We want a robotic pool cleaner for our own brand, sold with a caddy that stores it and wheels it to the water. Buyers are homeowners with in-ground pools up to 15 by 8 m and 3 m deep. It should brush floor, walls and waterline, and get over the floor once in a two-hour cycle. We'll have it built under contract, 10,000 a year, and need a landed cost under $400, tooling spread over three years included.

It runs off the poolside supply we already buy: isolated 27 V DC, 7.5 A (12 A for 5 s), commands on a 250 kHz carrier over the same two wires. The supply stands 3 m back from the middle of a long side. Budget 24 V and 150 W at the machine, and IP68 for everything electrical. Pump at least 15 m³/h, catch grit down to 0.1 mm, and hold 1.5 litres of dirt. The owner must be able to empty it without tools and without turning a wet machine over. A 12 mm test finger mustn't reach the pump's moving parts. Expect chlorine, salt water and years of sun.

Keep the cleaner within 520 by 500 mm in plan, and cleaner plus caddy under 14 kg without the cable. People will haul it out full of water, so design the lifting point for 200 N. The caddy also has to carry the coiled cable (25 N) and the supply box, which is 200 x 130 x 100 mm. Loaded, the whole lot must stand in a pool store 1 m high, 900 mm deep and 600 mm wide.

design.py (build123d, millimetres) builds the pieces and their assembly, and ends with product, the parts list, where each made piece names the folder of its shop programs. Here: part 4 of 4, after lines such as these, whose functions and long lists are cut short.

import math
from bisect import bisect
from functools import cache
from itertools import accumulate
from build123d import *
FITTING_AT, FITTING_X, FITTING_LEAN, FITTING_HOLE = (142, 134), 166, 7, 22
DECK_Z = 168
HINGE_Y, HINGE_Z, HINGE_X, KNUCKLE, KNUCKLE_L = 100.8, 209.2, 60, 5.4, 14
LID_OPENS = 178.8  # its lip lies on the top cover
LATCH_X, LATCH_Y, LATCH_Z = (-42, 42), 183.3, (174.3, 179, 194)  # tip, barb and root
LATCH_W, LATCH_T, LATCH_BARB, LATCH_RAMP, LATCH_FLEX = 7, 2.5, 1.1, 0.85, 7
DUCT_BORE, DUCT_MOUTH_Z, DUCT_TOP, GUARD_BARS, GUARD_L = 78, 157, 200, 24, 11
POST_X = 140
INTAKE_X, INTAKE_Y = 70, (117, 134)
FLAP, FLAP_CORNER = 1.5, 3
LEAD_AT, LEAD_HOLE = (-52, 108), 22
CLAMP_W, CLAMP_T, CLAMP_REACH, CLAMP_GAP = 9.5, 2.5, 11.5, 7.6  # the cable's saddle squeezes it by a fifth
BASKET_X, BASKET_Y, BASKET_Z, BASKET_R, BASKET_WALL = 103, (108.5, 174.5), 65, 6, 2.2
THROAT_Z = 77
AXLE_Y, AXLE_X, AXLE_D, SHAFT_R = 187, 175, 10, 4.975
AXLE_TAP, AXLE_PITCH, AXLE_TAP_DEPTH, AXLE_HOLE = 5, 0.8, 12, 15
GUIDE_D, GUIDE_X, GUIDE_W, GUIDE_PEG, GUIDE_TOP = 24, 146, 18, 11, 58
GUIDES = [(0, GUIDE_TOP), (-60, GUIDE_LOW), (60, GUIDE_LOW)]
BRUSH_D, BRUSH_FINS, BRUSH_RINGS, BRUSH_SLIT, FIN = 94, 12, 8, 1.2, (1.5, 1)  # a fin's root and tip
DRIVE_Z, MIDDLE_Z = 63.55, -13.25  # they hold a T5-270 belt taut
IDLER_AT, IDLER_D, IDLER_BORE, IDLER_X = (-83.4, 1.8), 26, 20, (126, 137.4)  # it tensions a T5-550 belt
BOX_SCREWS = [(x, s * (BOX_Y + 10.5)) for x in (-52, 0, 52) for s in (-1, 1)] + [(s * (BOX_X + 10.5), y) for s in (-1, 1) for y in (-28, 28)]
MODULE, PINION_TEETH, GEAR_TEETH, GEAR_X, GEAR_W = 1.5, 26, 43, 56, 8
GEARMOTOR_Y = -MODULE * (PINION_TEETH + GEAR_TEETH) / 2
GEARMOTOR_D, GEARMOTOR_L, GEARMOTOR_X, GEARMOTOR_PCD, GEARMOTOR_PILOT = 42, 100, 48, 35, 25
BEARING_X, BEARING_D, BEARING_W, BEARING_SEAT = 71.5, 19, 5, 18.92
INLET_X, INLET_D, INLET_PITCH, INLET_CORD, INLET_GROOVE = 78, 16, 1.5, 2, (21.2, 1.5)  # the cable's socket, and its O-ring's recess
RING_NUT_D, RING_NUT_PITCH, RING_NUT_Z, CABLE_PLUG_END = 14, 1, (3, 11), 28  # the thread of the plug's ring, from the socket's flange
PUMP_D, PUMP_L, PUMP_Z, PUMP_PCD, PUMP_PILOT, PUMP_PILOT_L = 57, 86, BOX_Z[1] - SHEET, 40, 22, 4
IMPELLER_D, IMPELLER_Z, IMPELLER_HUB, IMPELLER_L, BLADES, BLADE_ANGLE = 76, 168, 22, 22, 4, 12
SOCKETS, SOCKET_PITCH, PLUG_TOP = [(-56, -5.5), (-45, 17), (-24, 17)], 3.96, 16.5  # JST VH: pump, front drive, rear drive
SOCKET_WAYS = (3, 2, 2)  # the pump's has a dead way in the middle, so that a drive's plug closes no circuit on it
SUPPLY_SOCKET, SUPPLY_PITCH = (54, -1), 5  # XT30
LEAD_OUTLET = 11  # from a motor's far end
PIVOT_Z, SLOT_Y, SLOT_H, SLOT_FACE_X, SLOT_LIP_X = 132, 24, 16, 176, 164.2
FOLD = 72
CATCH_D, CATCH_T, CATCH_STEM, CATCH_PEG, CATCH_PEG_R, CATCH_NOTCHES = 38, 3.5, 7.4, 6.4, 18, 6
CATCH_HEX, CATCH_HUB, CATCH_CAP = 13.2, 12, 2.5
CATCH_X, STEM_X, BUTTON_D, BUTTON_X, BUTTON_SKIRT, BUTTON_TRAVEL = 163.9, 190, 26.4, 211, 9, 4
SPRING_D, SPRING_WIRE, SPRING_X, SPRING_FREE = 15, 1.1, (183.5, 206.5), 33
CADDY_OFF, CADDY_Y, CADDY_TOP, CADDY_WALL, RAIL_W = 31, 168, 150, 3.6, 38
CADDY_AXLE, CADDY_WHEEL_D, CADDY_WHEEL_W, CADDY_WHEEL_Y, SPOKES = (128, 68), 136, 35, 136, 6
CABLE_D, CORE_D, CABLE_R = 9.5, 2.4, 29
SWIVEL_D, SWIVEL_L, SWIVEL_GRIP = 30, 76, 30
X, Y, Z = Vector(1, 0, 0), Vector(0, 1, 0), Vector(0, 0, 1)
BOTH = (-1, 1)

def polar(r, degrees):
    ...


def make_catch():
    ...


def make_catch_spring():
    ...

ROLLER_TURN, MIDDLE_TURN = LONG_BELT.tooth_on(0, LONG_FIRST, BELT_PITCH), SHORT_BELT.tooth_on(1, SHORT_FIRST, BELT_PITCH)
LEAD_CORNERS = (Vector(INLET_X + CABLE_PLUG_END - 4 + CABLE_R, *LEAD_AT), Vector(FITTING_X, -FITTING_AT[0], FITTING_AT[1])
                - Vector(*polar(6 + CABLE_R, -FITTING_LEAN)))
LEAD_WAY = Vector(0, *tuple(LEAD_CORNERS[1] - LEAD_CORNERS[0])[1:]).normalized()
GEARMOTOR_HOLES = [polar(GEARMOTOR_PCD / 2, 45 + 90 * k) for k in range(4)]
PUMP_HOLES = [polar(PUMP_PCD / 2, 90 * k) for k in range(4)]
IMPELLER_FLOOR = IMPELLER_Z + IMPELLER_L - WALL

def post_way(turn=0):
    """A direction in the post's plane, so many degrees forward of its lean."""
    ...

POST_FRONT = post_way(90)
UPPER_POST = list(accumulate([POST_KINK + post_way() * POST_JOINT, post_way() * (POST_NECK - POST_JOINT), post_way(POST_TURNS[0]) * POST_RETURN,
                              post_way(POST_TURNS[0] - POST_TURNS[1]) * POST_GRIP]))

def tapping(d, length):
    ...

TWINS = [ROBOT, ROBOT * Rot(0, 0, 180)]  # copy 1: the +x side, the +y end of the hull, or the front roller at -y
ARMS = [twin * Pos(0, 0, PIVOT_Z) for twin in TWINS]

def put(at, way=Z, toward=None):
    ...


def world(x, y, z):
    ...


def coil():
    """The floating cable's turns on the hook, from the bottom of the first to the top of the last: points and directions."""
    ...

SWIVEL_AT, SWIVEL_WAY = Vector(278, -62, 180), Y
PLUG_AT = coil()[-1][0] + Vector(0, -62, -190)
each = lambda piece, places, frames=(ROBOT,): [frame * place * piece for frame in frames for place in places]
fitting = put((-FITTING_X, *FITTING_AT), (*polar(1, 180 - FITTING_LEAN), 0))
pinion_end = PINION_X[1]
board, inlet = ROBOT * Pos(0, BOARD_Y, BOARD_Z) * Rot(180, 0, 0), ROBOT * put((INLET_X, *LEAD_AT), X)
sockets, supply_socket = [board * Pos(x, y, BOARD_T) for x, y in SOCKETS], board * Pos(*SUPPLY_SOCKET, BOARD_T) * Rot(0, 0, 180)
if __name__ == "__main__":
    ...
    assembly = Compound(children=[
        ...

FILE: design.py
        *each(make_catch(), [put((CATCH_X, 0, 0), X, Y)], ARMS),  # Catch
        *each(make_catch_spring(), [put((SPRING_X[0], 0, 0), X)], ARMS),  # Catch spring
        *each(tapping(3.5, 50), [put((CATCH_X - CATCH_HUB - CATCH_CAP, 0, 0), -X)], ARMS),  # Catch screw
    ])

    NAVY, WHITE, GREY, SLATE, TAN = "#26346e plastic", "#e9eaec plastic", "#8b95a6 plastic", "#7b7c8a plastic", "#a39c84 plastic"
    STEEL = "stainless steel 316"

    def made(name, material, finish, **more):
        return {name: {"folder": name.lower().replace(" ", "_"), "material": material, "finish": finish, **more}}

    def bought(what, finish, material, grams, **more):
        return {"bought": what, "finish": finish, "material": material, "grams": grams, **more}

    def stainless(what):
        return {"bought": what, "material": STEEL, "finish": "stainless steel"}

    def tapped(d, pitch, holes, top, depth):
        return [{"male": False, "d": d, "pitch": pitch, "from": [x, y, top], "to": [x, y, top - depth]} for x, y in holes]

    def copies(name, *numbers):
        return [f"{name}-{n}" for n in numbers]

    def first(name, count):
        return copies(name, *range(1, count + 1))

    def of(name, k, count):
        """The k-th set of so many copies."""
        return copies(name, *range((k - 1) * count + 1, k * count + 1))

    def step(what, way=None, travel=0, **more):
        return {"put": what if isinstance(what, list) else [what], **({"from": list(way), "travel": travel} if way else {}), **more}

    def group(name, steps, way=None, travel=0, **more):
        return [{"group": name, "steps": steps}, step("@" + name, way, travel, **more)]

    def hinge(name, at, axis=X, on="cleaner", **more):
        return {"name": name, "type": "hinge", "on": on, "moves": name, "at": list(at), "axis": list(axis), **more}

    def latches(end, flex=LATCH_FLEX):
        return {f"{end} latch {n}": flex for n in (1, 2)}

    PUMP_MOTOR = "DC motor 24 V 100 W in, 0.25 N m at 2850 rpm, 57 mm, two ball bearings, with thermal cut-out"
    GEARMOTOR = "DC gear motor 24 V 25 W in, 51:1, 1.6 N m at 71 rpm, 42 mm, with thermal cut-out"
    pieces = {
        **made("Caddy base", "PP", GREY), **made("Caddy wheel", "PP", GREY), **made("Caddy axle", "stainless steel 304", "stainless steel"),
        **made("Lower post", "aluminium 6063-T6", "aluminium"), **made("Upper post", "aluminium 6063-T6", "aluminium"),
        **made("Post sleeve", "aluminium 6063-T6", "aluminium"),
        **made("Cable hook", "aluminium 6063-T6", "aluminium"), **made("Post cap", "TPE", "black rubber"),
        **made("Chassis", "ABS", TAN), **made("Outlet duct", "ABS", "dark grey plastic"), **made("End shell", "ASA", NAVY),
        **made("Deck", "ASA", NAVY), **made("Trim", "ASA", WHITE),
        **made("Lid", "PC", "clear"), **made("Top cover", "ASA", NAVY), **made("Side panel", "ASA", NAVY), **made("Side plate", "ASA", WHITE),
        **made("Left bumper", "rubber EPDM", SLATE), **made("Right bumper", "rubber EPDM", SLATE),
        **made("Cartridge", "PP", NAVY), **made("Throat gasket", "foam", "black foam"), **made("Intake flap", "rubber EPDM", "black rubber"),
        **made("Rim gasket", "foam", "black foam"), **made("Drain flap", "rubber EPDM", "black rubber"), **made("Cable clip", "PBT-GF30", "black plastic"),
        **made("Motor box", "PP-GF30", "black plastic"), **made("Box cover", "aluminium A356", "black paint"), **made("Control board", "FR4", "green"),
        **made("Pump plate", "aluminium 5052-H32", "aluminium"), **made("Drive bracket", "galvanised steel DX51D", "zinc steel"),
        **made("Impeller", "PA6-GF30", "black plastic"),
        **made("Pinion", "sintered steel", "steel"), **made("Gear", "acetal (POM)", WHITE), **made("Output shaft", STEEL, "stainless steel"),
        **made("Drive pulley", "acetal (POM)", WHITE), **made("Middle pulley", "acetal (POM)", WHITE),
        **made("Middle shaft", STEEL, "stainless steel"), **made("Pulley shaft", STEEL, "stainless steel"),
        **made("Tension roller", "acetal (POM)", WHITE), **made("Belt eccentric", "PBT-GF30", "black plastic"),
        **made("Middle brush", "rubber EPDM", SLATE), **made("Brush sleeve", "rubber EPDM", SLATE), **made("Track", "rubber EPDM", "#c3c5cd rubber"),
        **made("Axle", STEEL, "stainless steel"), **made("Roller tube", "PVC", WHITE), **made("Roller plug", "acetal (POM)", WHITE),
        **made("Drive wheel", "acetal (POM)", "#d2d3d9 plastic"), **made("Free wheel", "acetal (POM)", "#d2d3d9 plastic"),
        **made("Wheel flange", "acetal (POM)", "#d2d3d9 plastic"),
        **made("Guide wheel", "acetal (POM)", WHITE), **made("Bush", "acetal (POM)", WHITE), **made("Output bush", "acetal (POM)", WHITE),
        "Middle bush": {"folder": "bush", "material": "acetal (POM)", "finish": WHITE},
        **made("Arm", "ASA", NAVY), **made("Arm cover", "ASA", WHITE), **made("Grip", "ASA", NAVY), **made("Float", "foam", "white foam"),
        **made("Hull float", "foam", "white foam"), **made("Keel float", "foam", "white foam"),
        **made("Button", "ASA", NAVY), **made("Catch", "acetal (POM)", WHITE), **made("Catch spring", STEEL, "stainless steel"),
        **{f"{name} screw": stainless("TAPPING 3.5x11") for name in ("Duct", "Deck", "Bracket")},
        "Shell screw": {**stainless("TAPPING 3.5x11"), "finish": "blackened steel"},
        **{f"{name} screw": stainless("TAPPING 3.5x13") for name in ("Top", "Trim", "Panel", "Plate", "Foot", "Arm", "Clip")},
        "Box screw": stainless("TAPPING 3.5x16"),
        "Box washer": bought("nylon shoulder washer No. 6, 3.6 x 7.4 x 1.2, sleeve 4.3 x 3.2", "white plastic", "PA6", 0.06),
        **{f"{name} screw": stainless("TAPPING 2.9x9.5") for name in ("Flap", "Flange")},
        **{f"{name} screw": stainless("TAPPING 3.5x9.5") for name in ("Post", "Pump plate")},
        "Board screw": stainless("TAPPING 2.9x6.5"), "Eccentric screw": stainless("TAPPING 4.8x25"),
        "Grip screw": stainless("TAPPING 3.5x19"), "Catch screw": stainless("TAPPING 3.5x50"),
        "Axle screw": stainless("ISO7045 M5x12"), "Post bolt": stainless("ISO7045 M5x40"), "Post nut": stainless("DIN1587 M5"),
        "Post washer": stainless("ISO7089 M5"), "Impeller screw": stainless("ISO7045 M4x10"),
        "Pump motor screw": stainless("ISO7045 M4x8"), "Pinion screw": stainless("ISO7045 M4x8"), "Gearmotor screw": stainless("ISO7045 M3x8"),
        "Hook spacer": bought("spacer 5.3 x 8 x 28", "aluminium", "aluminium 6061-T6", 2.1),
        "Socket spacer": bought("spacer 5.3 x 8 x 34", "aluminium", "aluminium 6061-T6", 2.6),
        **{f"{name} pin": bought("knurled pin 2.5 x 18", "stainless steel", STEEL, 0.7) for name in ("Hinge", "Arm")},
        "Shaft clip": stainless("DIN6799 8"), "Wheel washer": stainless("ISO7089 M10"), "Thrust washer": stainless("ISO7089 M10"),
        "Bracket pin": bought("half-knurled pin 3 x 10", "stainless steel", STEEL, 0.6),
        "Pinion washer": bought("washer ISO 7093 M4", "stainless steel", STEEL, 0.8),
        "Bearing spacer": bought("washer ISO 7092 M12", "stainless steel", STEEL, 2.8),
        "Bearing inner ring": {"bought": "BEARING 6800"}, "Bearing outer ring": {"bought": "BEARING 6800"},
        "Output seal": bought("shaft seal 10 x 22 x 7 NBR, type TC, rubber-covered, with 316 spring", "black rubber", "rubber NBR", 3),
        "Pump seal": bought("shaft seal 8 x 16 x 5 NBR, type TC, rubber-covered, with 316 spring", "black rubber", "rubber NBR", 1.5),
        "Box O-ring": bought("O-ring 185 x 3 NBR", "black rubber", "rubber NBR", 5),
        "Socket O-ring": bought("O-ring 16 x 2 NBR", "black rubber", "rubber NBR", 0.2),
        "Push-on ring": bought("push-on retaining clip for an 11 mm peg", "stainless steel", STEEL, 0.6),
        "Axle cap": bought("push-on capped clip for a 10 mm axle", "chrome", "stainless spring steel 301", 4),
        "Grommet": bought("cable grommet 9.5 x 35", "black rubber", "rubber EPDM", 8),
        "Wall grommet": bought("cable grommet 9.5 x 22 x 3", "black rubber", "rubber EPDM", 3),
        "Drain valve": bought("umbrella valve 23 mm for a 3 mm hole, EPDM", "black rubber", "rubber EPDM", 0.6),
        "Box socket": bought("potted panel socket M16 x 1.5 with leads, 2 poles 15 A IP68", "black plastic", "PBT-GF30", 12,
                             threads=[{"male": True, "d": d, "pitch": pitch, "from": [0, 0, a], "to": [0, 0, b]}
                                      for d, pitch, a, b in ((INLET_D, INLET_PITCH, 0, -10), (RING_NUT_D, RING_NUT_PITCH, *RING_NUT_Z))]),
        "Cable plug": bought("moulded plug with locking ring M14 x 1, 2 poles 15 A IP68", "black plastic", "PA6", 10,
                             threads=tapped(RING_NUT_D, RING_NUT_PITCH, [(0, 0)], RING_NUT_Z[0], RING_NUT_Z[0] - RING_NUT_Z[1])),
        "Supply header": bought("XT30UPB header 15 A", "yellow plastic", "PA6", 1),
        "Supply lead plug": bought("XT30U plug 15 A", "yellow plastic", "PA6", 1),

        "Pump header": bought("JST B3P-VH header 10 A", "white plastic", "PA6", 0.7),
        "Pump lead plug": bought("JST VHR-3N plug 10 A", "white plastic", "PA6", 1),
        "Header": bought("JST B2P-VH header 10 A", "white plastic", "PA6", 0.5),
        "Lead plug": bought("JST VHR-2N plug 10 A", "white plastic", "PA6", 0.8),
        "Swivel": bought("cable swivel with slip rings, 2 poles 15 A IP68", "light grey plastic", "acetal (POM)", 60),
        "Supply plug": bought("keyed plug with locking ring and cap, 2 poles 15 A IP68", "black plastic", "PA6", 30),
        "Filter panel": bought("pleated filter panel 186 x 84, 50 micron", "white plastic", "PP", 25),
        "Roller belt": bought("timing belt T5-550, 10 wide", "black rubber", "TPU", 13),
        "Brush belt": bought("timing belt T5-270, 10 wide", "black rubber", "TPU", 7),
        "Pump motor": bought(PUMP_MOTOR, "blackened steel", "mild steel S235", 900, threads=tapped(4, 0.7, PUMP_HOLES, 0, 8)),
        "Pump rotor": bought(PUMP_MOTOR, "stainless steel", STEEL, 300, threads=tapped(4, 0.7, [(0, 0)], IMPELLER_FLOOR - PUMP_Z, 10)),
        "Gearmotor": bought(GEARMOTOR, "zinc steel", "mild steel S235", 560, threads=tapped(3, 0.5, GEARMOTOR_HOLES, 0, 8)),
        "Gearmotor shaft": bought(GEARMOTOR, "steel", "steel C45", 60, threads=tapped(4, 0.7, [(0, 0)], pinion_end - GEARMOTOR_X - 0.2, 10)),
    }
    pieces["Axle"]["threads"] = tapped(AXLE_TAP, AXLE_PITCH, [(0, 0)], AXLE_X, AXLE_TAP_DEPTH) + tapped(AXLE_TAP, AXLE_PITCH, [(0, 0)], -AXLE_X,
        -AXLE_TAP_DEPTH)

    END_NAMES = ((1, "front"), (2, "rear"))
    bodies = {
        "caddy": ["Caddy base-1"], "near caddy wheel": ["Caddy wheel-1"], "far caddy wheel": ["Caddy wheel-2"], "swivel": ["Swivel-1"],
        "supply plug": ["Supply plug-1"],
        "cleaner": ["Chassis-1", "Outlet duct-1", "Top cover-1", "Motor box-1", "Box O-ring-1", "Box cover-1", "Socket O-ring-1", "Box socket-1",
                    "Cable plug-1", "Wall grommet-1", "Cable clip-1", "Control board-1", "Supply header-1", "Supply lead plug-1", "Pump plate-1",
                    "Pump header-1", "Pump lead plug-1", "Pump motor-1", "Brush belt-1",
                    *(c for name in ("Drain flap", "End shell", "Grommet", "Deck", "Trim", "Top screw", "Side panel", "Panel screw", "Side plate",
                                     "Left bumper", "Right bumper", "Clip screw", "Pump seal", "Drive bracket", "Gearmotor", "Bearing spacer",
                                     "Output bush", "Belt eccentric", "Eccentric screw", "Roller belt", "Middle bush", "Axle", "Thrust washer", "Track",
                                     "Keel float", "Hull float")
                      for c in first(name, 2)),
                    *(c for name in ("Drain valve", "Duct screw", "Deck screw", "Hinge pin", "Plate screw", "Foot screw", "Board screw",
                                     "Pump plate screw", "Pump motor screw", "Bracket pin", "Bearing outer ring", "Output seal", "Axle screw")
                      for c in first(name, 4)),
                    *first("Header", 2), *first("Lead plug", 2), *first("Bracket screw", 6), *first("Push-on ring", 6),
                    *first("Gearmotor screw", 8), *first("Shell screw", 8), *first("Trim screw", 8), *first("Box screw", len(BOX_SCREWS)),
                    *first("Box washer", len(BOX_SCREWS))],
        "impeller": ["Pump rotor-1", "Impeller-1", "Impeller screw-1"],
        **{f"{end} pinion": [f"{name}-{k}" for name in ("Gearmotor shaft", "Pinion", "Pinion washer", "Pinion screw")] for k, end in END_NAMES},
        **{f"{end} drive": [*(f"{name}-{k}" for name in ("Output shaft", "Gear", "Pulley shaft", "Drive pulley")), *of("Bearing inner ring", k, 2),
                            *copies("Shaft clip", k, k + 2)] for k, end in END_NAMES},
        **{f"{end} tension roller": [f"Tension roller-{k}"] for k, end in END_NAMES},
        "middle brush": ["Middle shaft-1", "Middle pulley-1", *copies("Shaft clip", 5, 6), *first("Middle brush", 2)],
        **{f"{end} roller": [f"Roller tube-{k}", f"Drive wheel-{k}", f"Roller plug-{k}", f"Wheel flange-{2 * k - 1}", *of("Brush sleeve", k, BRUSH_RINGS),
                             *of("Bush", k, 4)[:2], *of("Flange screw", 2 * k - 1, 2)] for k, end in END_NAMES},
        **{f"{end} free wheel": [f"Free wheel-{k}", f"Wheel flange-{2 * k}", *of("Bush", k, 4)[2:], *of("Flange screw", 2 * k, 2)]
           for k, end in END_NAMES},
        **{f"guide wheel {k}": [f"Guide wheel-{k}"] for k in range(1, 7)},
        **{f"{end} lid": [f"Lid-{3 - k}"] for k, end in END_NAMES},
        **{f"{end} cartridge": [f"Cartridge-{3 - k}", f"Throat gasket-{3 - k}", f"Rim gasket-{3 - k}", f"Intake flap-{3 - k}",
                                *of("Filter panel", 3 - k, 2), *of("Flap screw", 3 - k, 3)] for k, end in END_NAMES},
        "handle": ["Grip-1", *first("Arm pin", 4),
                   *(c for name in ("Arm", "Arm cover", "Arm screw", "Float", "Grip screw", "Catch spring") for c in first(name, 2))],
        **{f"button {k}": [f"Button-{k}", f"Catch-{k}", f"Catch screw-{k}"] for k in (1, 2)},
    }
    SIDES = ((1, 1), (2, -1))  # copy, and the sign of its x or y
    LIDS = (("rear", 1, 1), ("front", 2, -1))
    DRIVES = (("front", 1, 1), ("rear", 2, -1))  # named for the roller that each turns; the sign is that of its track's x
    joints = [
        *(hinge(f"{side} caddy wheel", (CADDY_AXLE[0], CADDY_OFF + s * CADDY_WHEEL_Y, CADDY_AXLE[1]), Y, "caddy")
          for side, s in (("near", -1), ("far", 1))),
        *({"name": name, "type": "ball", "on": "caddy", "moves": name, "at": list(at), "axis": list(way), "slack": True}
          for name, at, way in (("swivel", SWIVEL_AT + SWIVEL_WAY * SWIVEL_GRIP, SWIVEL_WAY), ("supply plug", PLUG_AT, Z))),
        # its weight keeps the cleaner in the caddy's cradle; it is lifted out by its handle
        {"name": "lift", "type": "slide", "on": "caddy", "moves": "cleaner", "at": world(0, 0, 0), "axis": [0, 0, 1], "range": [0, 80],
         "lifts_off": True, "comes_out": True},
        hinge("impeller", world(0, 0, IMPELLER_Z), Z), hinge("middle brush", world(0, 0, MIDDLE_Z)),
        *(hinge(f"{end} {name}", world(s * x, s * y, z)) for end, _, s in DRIVES for name, x, y, z in (
            ("drive", BEARING_X, 0, DRIVE_Z), ("pinion", GEAR_X, GEARMOTOR_Y, DRIVE_Z), ("tension roller", sum(IDLER_X) / 2, *IDLER_AT),
            ("roller", 0, -AXLE_Y, 0), ("free wheel", -POST_X, -AXLE_Y, 0))),
        *(hinge(f"guide wheel {3 * k - 2 + n}", world(s * (GUIDE_X + GUIDE_W / 2), s * y, z)) for k, s in SIDES for n, (y, z) in enumerate(GUIDES)),
        # the latches are not pressed first: a pull on the lid cams them aside
        *(hinge(f"{end} lid", world(0, s * HINGE_Y, HINGE_Z), X * s, range=[0, LID_OPENS], holds_by="hand", after=latches(end))
          for end, k, s in LIDS),
        *({"name": f"{end} cartridge", "type": "slide", "on": "cleaner", "moves": f"{end} cartridge", "at": world(0, s * sum(BASKET_Y) / 2, DECK_Z),
           "axis": [0, 0, 1], "range": [0, 150], "comes_out": True, "holds_by": "hand", "after": {f"{end} lid": LID_OPENS}} for end, k, s in LIDS),
        {"name": "handle", "type": "turn-slide", "on": "cleaner", "moves": "handle", "at": world(0, 0, PIVOT_Z), "axis": [0, 1, 0],
         "about": [1, 0, 0], "range": {"slide": [-SLOT_Y, SLOT_Y], "turn": [-FOLD, FOLD]},
         "after": {"button 1": BUTTON_TRAVEL, "button 2": BUTTON_TRAVEL}, "holds_by": ["Catch-1", "Side panel-1"]},
        *({"name": f"button {k}", "type": "slide", "on": "handle", "moves": f"button {k}", "at": world(s * STEM_X, 0, PIVOT_Z), "axis": [-s, 0, 0],
           "range": [0, BUTTON_TRAVEL]} for k, s in SIDES),
    ]
    stops = [*({"joint": f"{end} lid", "at": LID_OPENS, "between": [f"Lid-{k}", "Top cover-1"]} for end, k, _ in LIDS),
             *({"joint": f"button {k}", "at": at, "between": [f"{name}-{k}", f"Arm-{k}"]} for k in (1, 2)
               for name, at in (("Catch", 0), ("Button", BUTTON_TRAVEL)))]
    couples = [
        *(couple for (end, k, _), (other, j, _) in zip(DRIVES, DRIVES[::-1]) for couple in (
            {"follows": f"{end} pinion", "drive": f"{end} drive", "ratio": -GEAR_TEETH / PINION_TEETH, "between": [f"Pinion-{k}", f"Gear-{k}"]},
            *({"follows": f"{end} {name}", "drive": f"{end} drive", "between": [f"{wheel}-{k}", f"Drive pulley-{k}"], "belt": f"Roller belt-{k}"}
              for name, wheel in (("roller", "Drive wheel"), ("tension roller", "Tension roller"))),
            *({"follows": name, "drive": f"{end} roller", "between": [wheel, f"Drive wheel-{k}"], "belt": f"Track-{k}"}
              for name, wheel in ((f"{other} free wheel", f"Free wheel-{j}"), *((c.lower().replace("-", " "), c) for c in of("Guide wheel", k, 3)))))),
        {"follows": "middle brush", "drive": "front drive", "between": ["Middle pulley-1", "Drive pulley-1"], "belt": "Brush belt-1"},
    ]
    joins = [
        ["Post cap-1", "Upper post-1", "press"],
        *([c, "Chassis-1", "snap"] for c in ["Wall grommet-1", *first("Drain valve", 4)]),
        *([c, "Caddy axle-1", "clamp"] for c in first("Axle cap", 2)),
        *([c, "Motor box-1", "press"] for name in ("Bearing outer ring", "Output seal", "Bracket pin") for c in first(name, 4)),
        *([c, "Box cover-1", "press"] for c in first("Pump seal", 2)), *([c, "Middle shaft-1", "press"] for c in first("Middle brush", 2)),
        *([c, "Chassis-1", "press"] for name in ("Output bush", "Middle bush", "Keel float") for c in first(name, 2)),
        *([c, "Outlet duct-1", "press"] for c in first("Hull float", 2)),
        # a plug is also held by its own latch
        *(join for k in (1, 2) for join in ([f"Header-{k}", "Control board-1", "solder"], [f"Lead plug-{k}", f"Header-{k}", "press"])),
        ["Pump header-1", "Control board-1", "solder"], ["Pump lead plug-1", "Pump header-1", "press"],
        ["Supply header-1", "Control board-1", "solder"], ["Supply lead plug-1", "Supply header-1", "press"], ["Cable plug-1", "Box socket-1", "press"],
        *(join for k in (1, 2) for join in (
            *([c, f"Output shaft-{k}", "press"] for c in of("Bearing inner ring", k, 2)),
            *([c, f"{seat}-{k}", "press"] for c, seat in zip(of("Bush", k, 4), ("Drive wheel", "Roller plug", "Free wheel", "Free wheel"))),
            [f"Left bumper-{k}", f"Side plate-{k}", "snap"], [f"Right bumper-{k}", f"Side plate-{k}", "snap"],
            [f"Grommet-{k}", f"End shell-{k}", "snap"], *([f"{name} gasket-{k}", f"Cartridge-{k}", "press"] for name in ("Throat", "Rim")),
            *([c, f"{half}-{k}", "press"] for c in of("Arm pin", k, 2) for half in ("Arm", "Arm cover")),
            *([c, f"Deck-{k}", "press"] for c in of("Hinge pin", k, 2)), *([c, f"Cartridge-{k}", "weld"] for c in of("Filter panel", k, 2)),
            *([c, f"Side plate-{k}", "clamp"] for c in of("Push-on ring", k, 3)))),
    ]

    def drive_side(k, s):
        way = X * s
        return [step(f"Gear-{k}", path=[[-3 * s, 0, 0], [0, 0, 120]]),
                *group(f"output {k}", [step(f"Output shaft-{k}"),
                                       *(step([f"Bearing inner ring-{n}", f"Bearing outer ring-{n}"], -way, 40) for n in (2 * k, 2 * k - 1))], way, 60),
                step(f"Shaft clip-{k}", path=[[0, 0, -14], [-20 * s, 0, 0], [0, 0, 120]]), step(f"Bearing spacer-{k}", way, 60),
                *(step(c, way, 60) for c in of("Output seal", k, 2)),
                *group(f"gearmotor {k}", [step(f"Drive bracket-{k}"), step([f"Gearmotor-{k}", f"Gearmotor shaft-{k}"], -way, 40),
                                          step(of("Gearmotor screw", k, 4), way, 30), step(f"Pinion-{k}", way, 30), step(f"Pinion washer-{k}", way, 10),
                                          step(f"Pinion screw-{k}", way, 20)], path=[[-4 * s, -3.4 * s, 0], [0, 0, 120]]),
                step(of("Bracket pin", k, 2), Z, 120), step(of("Bracket screw", k, 3), Z, 120)]

    # the leads are plugged in while the cover lies beside the box
    box_cover = [
        step("Box cover-1"), *(step(f"Pump seal-{k}", -Z, 30) for k in (2, 1)), step("Box O-ring-1", -Z, 20),
        *group("pump", [step("Pump plate-1"), step(["Pump motor-1", "Pump rotor-1"], -Z, 90), step(first("Pump motor screw", 4), Z, 20)], -Z, 90),
        step(first("Pump plate screw", 4), -Z, 100),
        *group("board", [step("Control board-1"), step([*first("Header", 2), "Pump header-1", "Supply header-1"], -Z, 10)], -Z, 100),
        step(first("Board screw", 4), -Z, 30), step([*first("Lead plug", 2), "Pump lead plug-1", "Supply lead plug-1"], -Z, 30)]
    motor_unit = [
        step("Motor box-1"), *(st for k, s in SIDES for st in drive_side(k, s)), step("Socket O-ring-1", X, 20), step("Box socket-1", X, 30),
        *group("box cover", box_cover, Z, 120), step(first("Box washer", len(BOX_SCREWS)), Z, 10), step(first("Box screw", len(BOX_SCREWS)), Z, 30),
        step("Impeller-1", Z, 40), step("Impeller screw-1", Z, 20)]

    def roller(k, s):
        way, bushes = X * s, of("Bush", k, 4)

        def wheel(name, n, out, outer, *inner):
            return [step(f"{name}-{k}"), step(outer, out, 20), *(step(c, -out, 40) for c in inner), step(f"Wheel flange-{n}", out, 20),
                    step(of("Flange screw", n, 2), out, 20)]

        return [step(f"Axle-{k}"),
                *group(f"tube {k}", [step(f"Roller tube-{k}"), *(step(c, way, 260) for c in of("Brush sleeve", k, BRUSH_RINGS)),
                                     *group(f"drive wheel {k}", wheel("Drive wheel", 2 * k - 1, way, bushes[0]), way, 40),
                                     step(f"Roller plug-{k}", -way, 40), step(bushes[1], -way, 30)], way, 360),
                step(f"Thrust washer-{k}", -way, 80), *group(f"free wheel {k}", wheel("Free wheel", 2 * k, -way, *bushes[2:]), -way, 70)]

    def pulley_side(k, s):
        way = X * s
        return [step(f"Output bush-{k}", way, 40), step(f"Pulley shaft-{k}", path=[[-40 * s, 0, 0], [0, 0, 140]]), step(f"Drive pulley-{k}", way, 50),
                step(f"Shaft clip-{k + 2}", -Z, 16),
                *group(f"tensioner {k}", [step(f"Belt eccentric-{k}"), step(f"Tension roller-{k}", -way, 20)], way, 40),
                step(f"Eccentric screw-{k}", way, 40)]

    def filter_end(k, s):
        return [*group(f"deck {k}", [step(f"Deck-{k}"), step(f"Trim-{k}", Z, 80), step(of("Trim screw", k, 4), -Z, 50)], Z, 90),
                step(of("Deck screw", k, 2), Z, 60),
                *group(f"cartridge {k}", [step(f"Cartridge-{k}"), step(f"Rim gasket-{k}", -Z, 120), step(f"Throat gasket-{k}", -Z, 10),
                                          step(f"Intake flap-{k}", Z, 130), step(of("Flap screw", k, 3), Z, 130),
                                          *(step(c, path=[[0, s * t, 0], [0, 0, 130]]) for c, t in zip(of("Filter panel", k, 2), (6, -6)))], Z, 160),
                step(f"Lid-{k}", path=[[0, -0.7 * s, 0.15], [0, 0, 50]]), *(step(c, X * s * t, 30) for c, t in zip(of("Hinge pin", k, 2), BOTH))]

    def handle_side(k, s):
        return group(f"handle side {k}",
            [step(f"Arm-{k}"), step(f"Side panel-{k}", -X * s, 40), step(f"Catch-{k}", -X * s, 60), step(f"Catch spring-{k}", X * s, 40),
             step(f"Button-{k}", X * s, 40), step(f"Catch screw-{k}", -X * s, 60)], X * s, 160)

    def side_plate(k, s):
        return [*group(f"side plate {k}",
                       [step(f"Side plate-{k}"), step(of("Guide wheel", k, 3), -X * s, 50), step(of("Push-on ring", k, 3), -X * s, 50)], X * s, 80),
                step(of("Plate screw", k, 2), X * s, 70), step(of("Axle screw", k, 2), X * s, 40),
                step([f"Left bumper-{k}", f"Right bumper-{k}"], X * s, 40)]

    cleaner = [
        step("Chassis-1"), step(first("Drain valve", 4), -Z, 15), step("Middle brush-1", -Z, 70), step("Middle brush-2", -Z, 70),
        step("Middle shaft-1", X, 270), *(step(f"Middle bush-{k}", X * s, 50) for k, s in SIDES),
        *(st for k, s in SIDES for st in (step(f"Drain flap-{k}", Y * s, 20), step(f"End shell-{k}", Y * s, 130),
                                          step(of("Shell screw", k, 4), Y * s, 50), step(f"Grommet-{k}", -X * s, 20))),
        *(st for k, s in SIDES for st in pulley_side(k, s)), step("Middle pulley-1", X, 50),
        step(copies("Shaft clip", 5, 6), (0, *polar(-1, MIDDLE_TURN + 90)), 30), step("Brush belt-1", in_place="opened"),
        step(first("Keel float", 2), Z, 200), *group("motor unit", motor_unit, Z, 200), step(first("Foot screw", 4), -Z, 60),
        step("Cable plug-1", X, 60), step("Wall grommet-1", X, 20), step("Cable clip-1", X, 60), step(first("Clip screw", 2), X, 60),
        step("Outlet duct-1", Z, 60), step(first("Duct screw", 4), Z, 40), step(first("Hull float", 2), Z, 40),
        *(st for k, s in SIDES for st in filter_end(k, s)),
        step("Top cover-1", Z, 40), step(first("Top screw", 2), Z, 40),
        *handle_side(1, 1), step("Panel screw-1", X, 90), step("Grip-1", -X, 40), step("Grip screw-1", X, 40), *handle_side(2, -1),
        step("Panel screw-2", -X, 90), step("Grip screw-2", -X, 40),
        *(st for k, s in SIDES for st in (step(f"Float-{k}", X * s, 110), step(of("Arm pin", k, 2), X * s, 20), step(f"Arm cover-{k}", X * s, 120),
                                          step(f"Arm screw-{k}", -X * s, 40))),
        # a jig holds both axles while the belts are tensioned and the tracks are stretched on
        *(st for k, s in SIDES for st in group(f"roller {k}", roller(k, s), -Y * s, 120)),
        *(step(f"{name}-{k}", in_place="opened") for name in ("Roller belt", "Track") for k in (1, 2)),
        *(st for k, s in SIDES for st in side_plate(k, s))]
    order = [
        step("Caddy base-1"), step("Caddy axle-1", Y, 360),
        *(st for k, s in zip((1, 2), BOTH) for st in (step(f"Wheel washer-{k}", Y * s, 50), step(f"Caddy wheel-{k}", Y * s, 50),
            step(f"Axle cap-{k}", Y * s, 20))),
        step("Lower post-1", Z, 100), step("Socket spacer-1", -Y, 45), step("Post bolt-3", -Y, 45), step("Post washer-3", Y, 20),
        step("Post nut-3", Y, 20), step("Post sleeve-1", post_way(), 70), step("Post screw-1", POST_FRONT, 20), step("Upper post-1", post_way(), 70),
        step("Post screw-2", POST_FRONT, 20),
        step(first("Hook spacer", 2), POST_FRONT, 35), step("Cable hook-1", POST_FRONT, 30), step(first("Post bolt", 2), POST_FRONT, 45),
        step(first("Post washer", 2), -POST_FRONT, 20), step(first("Post nut", 2), -POST_FRONT, 20),
        step("Post cap-1", (UPPER_POST[-1] - UPPER_POST[-2]).normalized(), 20),
        *group("cleaner", cleaner, Z, 150), step(["Swivel-1", "Supply plug-1"], X, 60)]

    def run(body, *points):
        return [[body, [round(c, 1) for c in at], [round(c, 3) for c in Vector(way).normalized()]] for at, way in points]

    def leads(socket, pitch, *points, ways=2):
        """Both cores, from the given points up into the outer ways of a plug under the board; each point says which way they lie side by side."""
        points = [*((Vector(world(*at)), way, apart) for at, way, apart in points), (socket.position - Z * PLUG_TOP, Z, points[-1][2] * (ways - 1))]
        return [{"d": CORE_D, "finish": colour, "through": run("cleaner", *((at + apart * s * pitch / 2, way) for at, way, apart in points))}
                for s, colour in zip(BOTH, ("red plastic", "black plastic"))]

    entry, outward = (TWINS[1] * fitting).position, Vector(*polar(1, -FITTING_LEAN), 0)
    clip_in = Vector(world(*LEAD_CORNERS[0])) + LEAD_WAY * CABLE_R
    motor_end = Vector(GEARMOTOR_X - GEARMOTOR_L + LEAD_OUTLET, GEARMOTOR_Y, DRIVE_Z + GEARMOTOR_D / 2 + 2)
    # Supply: isolated 27 V DC, 7.5 A and 12 A for 5 s, from the pool-side box, which holds the switch, cycle timer and overcurrent trip.
    #   The motors take 6.2 A when running and 11.4 A if all three peak together. Commands ride on the same cores, on a 250 kHz carrier.
    #   Floating cable, 18 m, 2 x 1.5 mm2, which drops 2.7 V: supply plug, swivel, grommet, saddle, plug and socket on the motor box, J1,
    #   all for 15 A; then a 15 A fuse, surge diode and 16 A choke.
    # 24 V rail: pump motor, 4.2 A (started softly, 7 A peak), MOSFET Q1 with shunt, three-way plug J2; each gear motor, 1 A, an H-bridge that
    #   limits at 2.2 A and a two-way plug, U3 and J3 for the front drive, U7 and J4 for the rear one.
    # 5 V rail, 25 mA, from U1: gate driver U6, line sender U9. 3.3 V rail, 15 mA, from U4: controller U2, tilt sensor U5, line receiver U8, thermistor,
    #   and U10, which amplifies the pump's shunt.
    # There are no brakes, encoders or stop button.
    # The leads from the box to the board are 230 long or more, so that the cover can be laid beside the box.
    cables = [
        {"d": CABLE_D, "finish": "light grey plastic", "through": [
            *run("cleaner", (inlet.position + X * 18, X), (inlet.position + X * (CABLE_PLUG_END - 4), X), (clip_in, LEAD_WAY),
                 (clip_in + LEAD_WAY * (CLAMP_W + 2), LEAD_WAY), (Vector(world(*LEAD_CORNERS[1])) - LEAD_WAY * CABLE_R, LEAD_WAY),
                 (entry - outward * 6, outward), (entry + outward * 14, outward)),
            *run("caddy", (entry + Vector(75, -8, -85), (0.3, 0, -1)), (SWIVEL_AT - SWIVEL_WAY * SWIVEL_GRIP, SWIVEL_WAY))]},
        {"d": CABLE_D, "finish": "light grey plastic", "through": [
            *run("swivel", (SWIVEL_AT + SWIVEL_WAY * SWIVEL_GRIP, SWIVEL_WAY)), *run("caddy", *coil(), (PLUG_AT + Z * 90, -Z)),
            *run("supply plug", (PLUG_AT - Z * 8, -Z))]},
        *leads(supply_socket, SUPPLY_PITCH, ((INLET_X - 10, *LEAD_AT), -X, -Y), ((8, -52, 106), -X, -Y), ((-2, -52, 116), Z, -Y), ((8, -52, 126), X, -Y),
               ((36, -52, 126), X, -Y), ((49, -39, 125), Y, X), ((54, 40, 96), Y, X)),
        *leads(sockets[0], SOCKET_PITCH, ((-PUMP_D / 2 - 2, 0, PUMP_Z - PUMP_L + LEAD_OUTLET), -X, -Y), ((-41, 0, 68), Z, -Y), ((-44, 21, 90), Y, X),
               ((-56, 45, 96), Y, X), ways=SOCKET_WAYS[0]),
        *leads(sockets[1], SOCKET_PITCH, (motor_end, Z, Y), ((-28, -56, 98), X, Y), ((20, -67, 98), X, Y), ((30, -67, 108), Z, Y), ((20, -67, 118), -X, Y),
               ((-32, -67, 118), -X, Y), ((-45, -54, 118), Y, X), ((-45, 23, 97), Y, X)),
        *leads(sockets[2], SOCKET_PITCH, (motor_end.rotate(Axis.Z, 180), Z, X), ((40, 40, 97), -Y, X), ((38, -28, 97), -Y, X), ((25, -41, 97), -X, -Y),
               ((-23, -41, 97), -X, -Y), ((-36, -28, 97), Y, -X), ((-36, 2, 97), Y, -X), ((-25, 24, 98), Y, -X)),
    ]

    product = {
        "name": "Tracked robotic pool cleaner on its caddy", "yearly": 10000, "pieces": pieces, "bodies": bodies, "joins": joins, "joints": joints,
        "couples": couples,
        "drives": [*({"joint": f"{end} drive", "by": [f"Gearmotor-{k}", f"Gearmotor shaft-{k}"], "rated": 2.5, "peak": 5, "speed": 43 * 6, "brake": False}
                     for end, k, _ in DRIVES),
                   {"joint": "impeller", "by": ["Pump motor-1", "Pump rotor-1"], "rated": 0.25, "peak": 0.42, "speed": 2850 * 6, "brake": False}],
        "limbs": [{"name": f"{end} latch {n}", "of": f"Lid-{k}",
            "box": [[x - LATCH_W, LATCH_Y - 3, LATCH_Z[0] - 1], [x + LATCH_W, LATCH_Y + 3, LATCH_Z[2] - 2]],
            "at": world(s * x, s * (LATCH_Y - LATCH_T), LATCH_Z[2] - 2), "axis": [-s, 0, 0], "range": [0, LATCH_FLEX]} for end, k, s in LIDS
            for n, x in enumerate(LATCH_X, 1)] + [
            {"name": f"{end} flap", "of": f"Intake flap-{k}", "box": [[-80, 110, -1], [80, INTAKE_Y[1] + 4, 3]],
             "at": world(0, s * (INTAKE_Y[1] + 4), THROAT_Z + FLAP), "axis": [-s, 0, 0], "range": [0, 70]} for end, k, s in LIDS],
        "stops": stops, "cables": cables,
        "springs": [{"copy": f"Catch spring-{k}", "from": ["handle", world(s * SPRING_X[0], 0, PIVOT_Z)],
                     "to": [f"button {k}", world(s * SPRING_X[1], 0, PIVOT_Z)]} for k, s in SIDES],
        "order": order,
        # the mass is an estimate: 9.5 kg of cleaner and 2.5 kg of caddy, without the cable
        "spec": {"grams": 12000, "volts": 24, "watts": 150, "ip": 68,
                 # the cleaner lifted out full of water, and the coiled cable
                 "loads": [{"on": "Grip-1", "newtons": 200, "way": [0, 0, 1]}, {"on": "Cable hook-1", "newtons": 25, "way": [0, 0, -1]}],
                 "flows": [{"of": "water", "bar": 0.05, "in": world(0, s * sum(INTAKE_Y) / 2, 0), "out": world(25, 10, DUCT_TOP),
                            "open": {f"{end} flap": 70}} for end, _, s in LIDS]},
        "show": [
            {"move": {"lift": 70}, "seconds": 0.7},
            {"move": {"impeller": 1440, "front drive": 150, "rear drive": 150, "front flap": 60, "rear flap": 60}, "seconds": 0.6, "steady": True},
            {"move": {"impeller": 3600, "front drive": 360, "rear drive": 360}, "seconds": 0.9, "steady": True},
            {"move": {"impeller": 6480, "front drive": 660, "rear drive": 60}, "seconds": 1.2, "steady": True},
            {"move": {"impeller": 8640, "front drive": 450, "rear drive": -150}, "seconds": 0.9, "steady": True},
            {"move": {"front flap": 0, "rear flap": 0, "lift": 0, "button 1": BUTTON_TRAVEL, "button 2": BUTTON_TRAVEL, **latches("front")},
             "seconds": 0.6},
            {"move": {"handle.turn": -360 / CATCH_NOTCHES, "handle.slide": SLOT_Y, "front lid": LID_OPENS}, "seconds": 1},
            {"move": {"front cartridge": 140}, "seconds": 0.8},
            {"move": {"front cartridge": 0}, "seconds": 0.6},
            {"move": {"handle.turn": 0, "handle.slide": 0, "front lid": 0}, "seconds": 0.8},
            {"move": {"button 1": 0, "button 2": 0, **latches("front", 0)}, "seconds": 0.2}],
    }
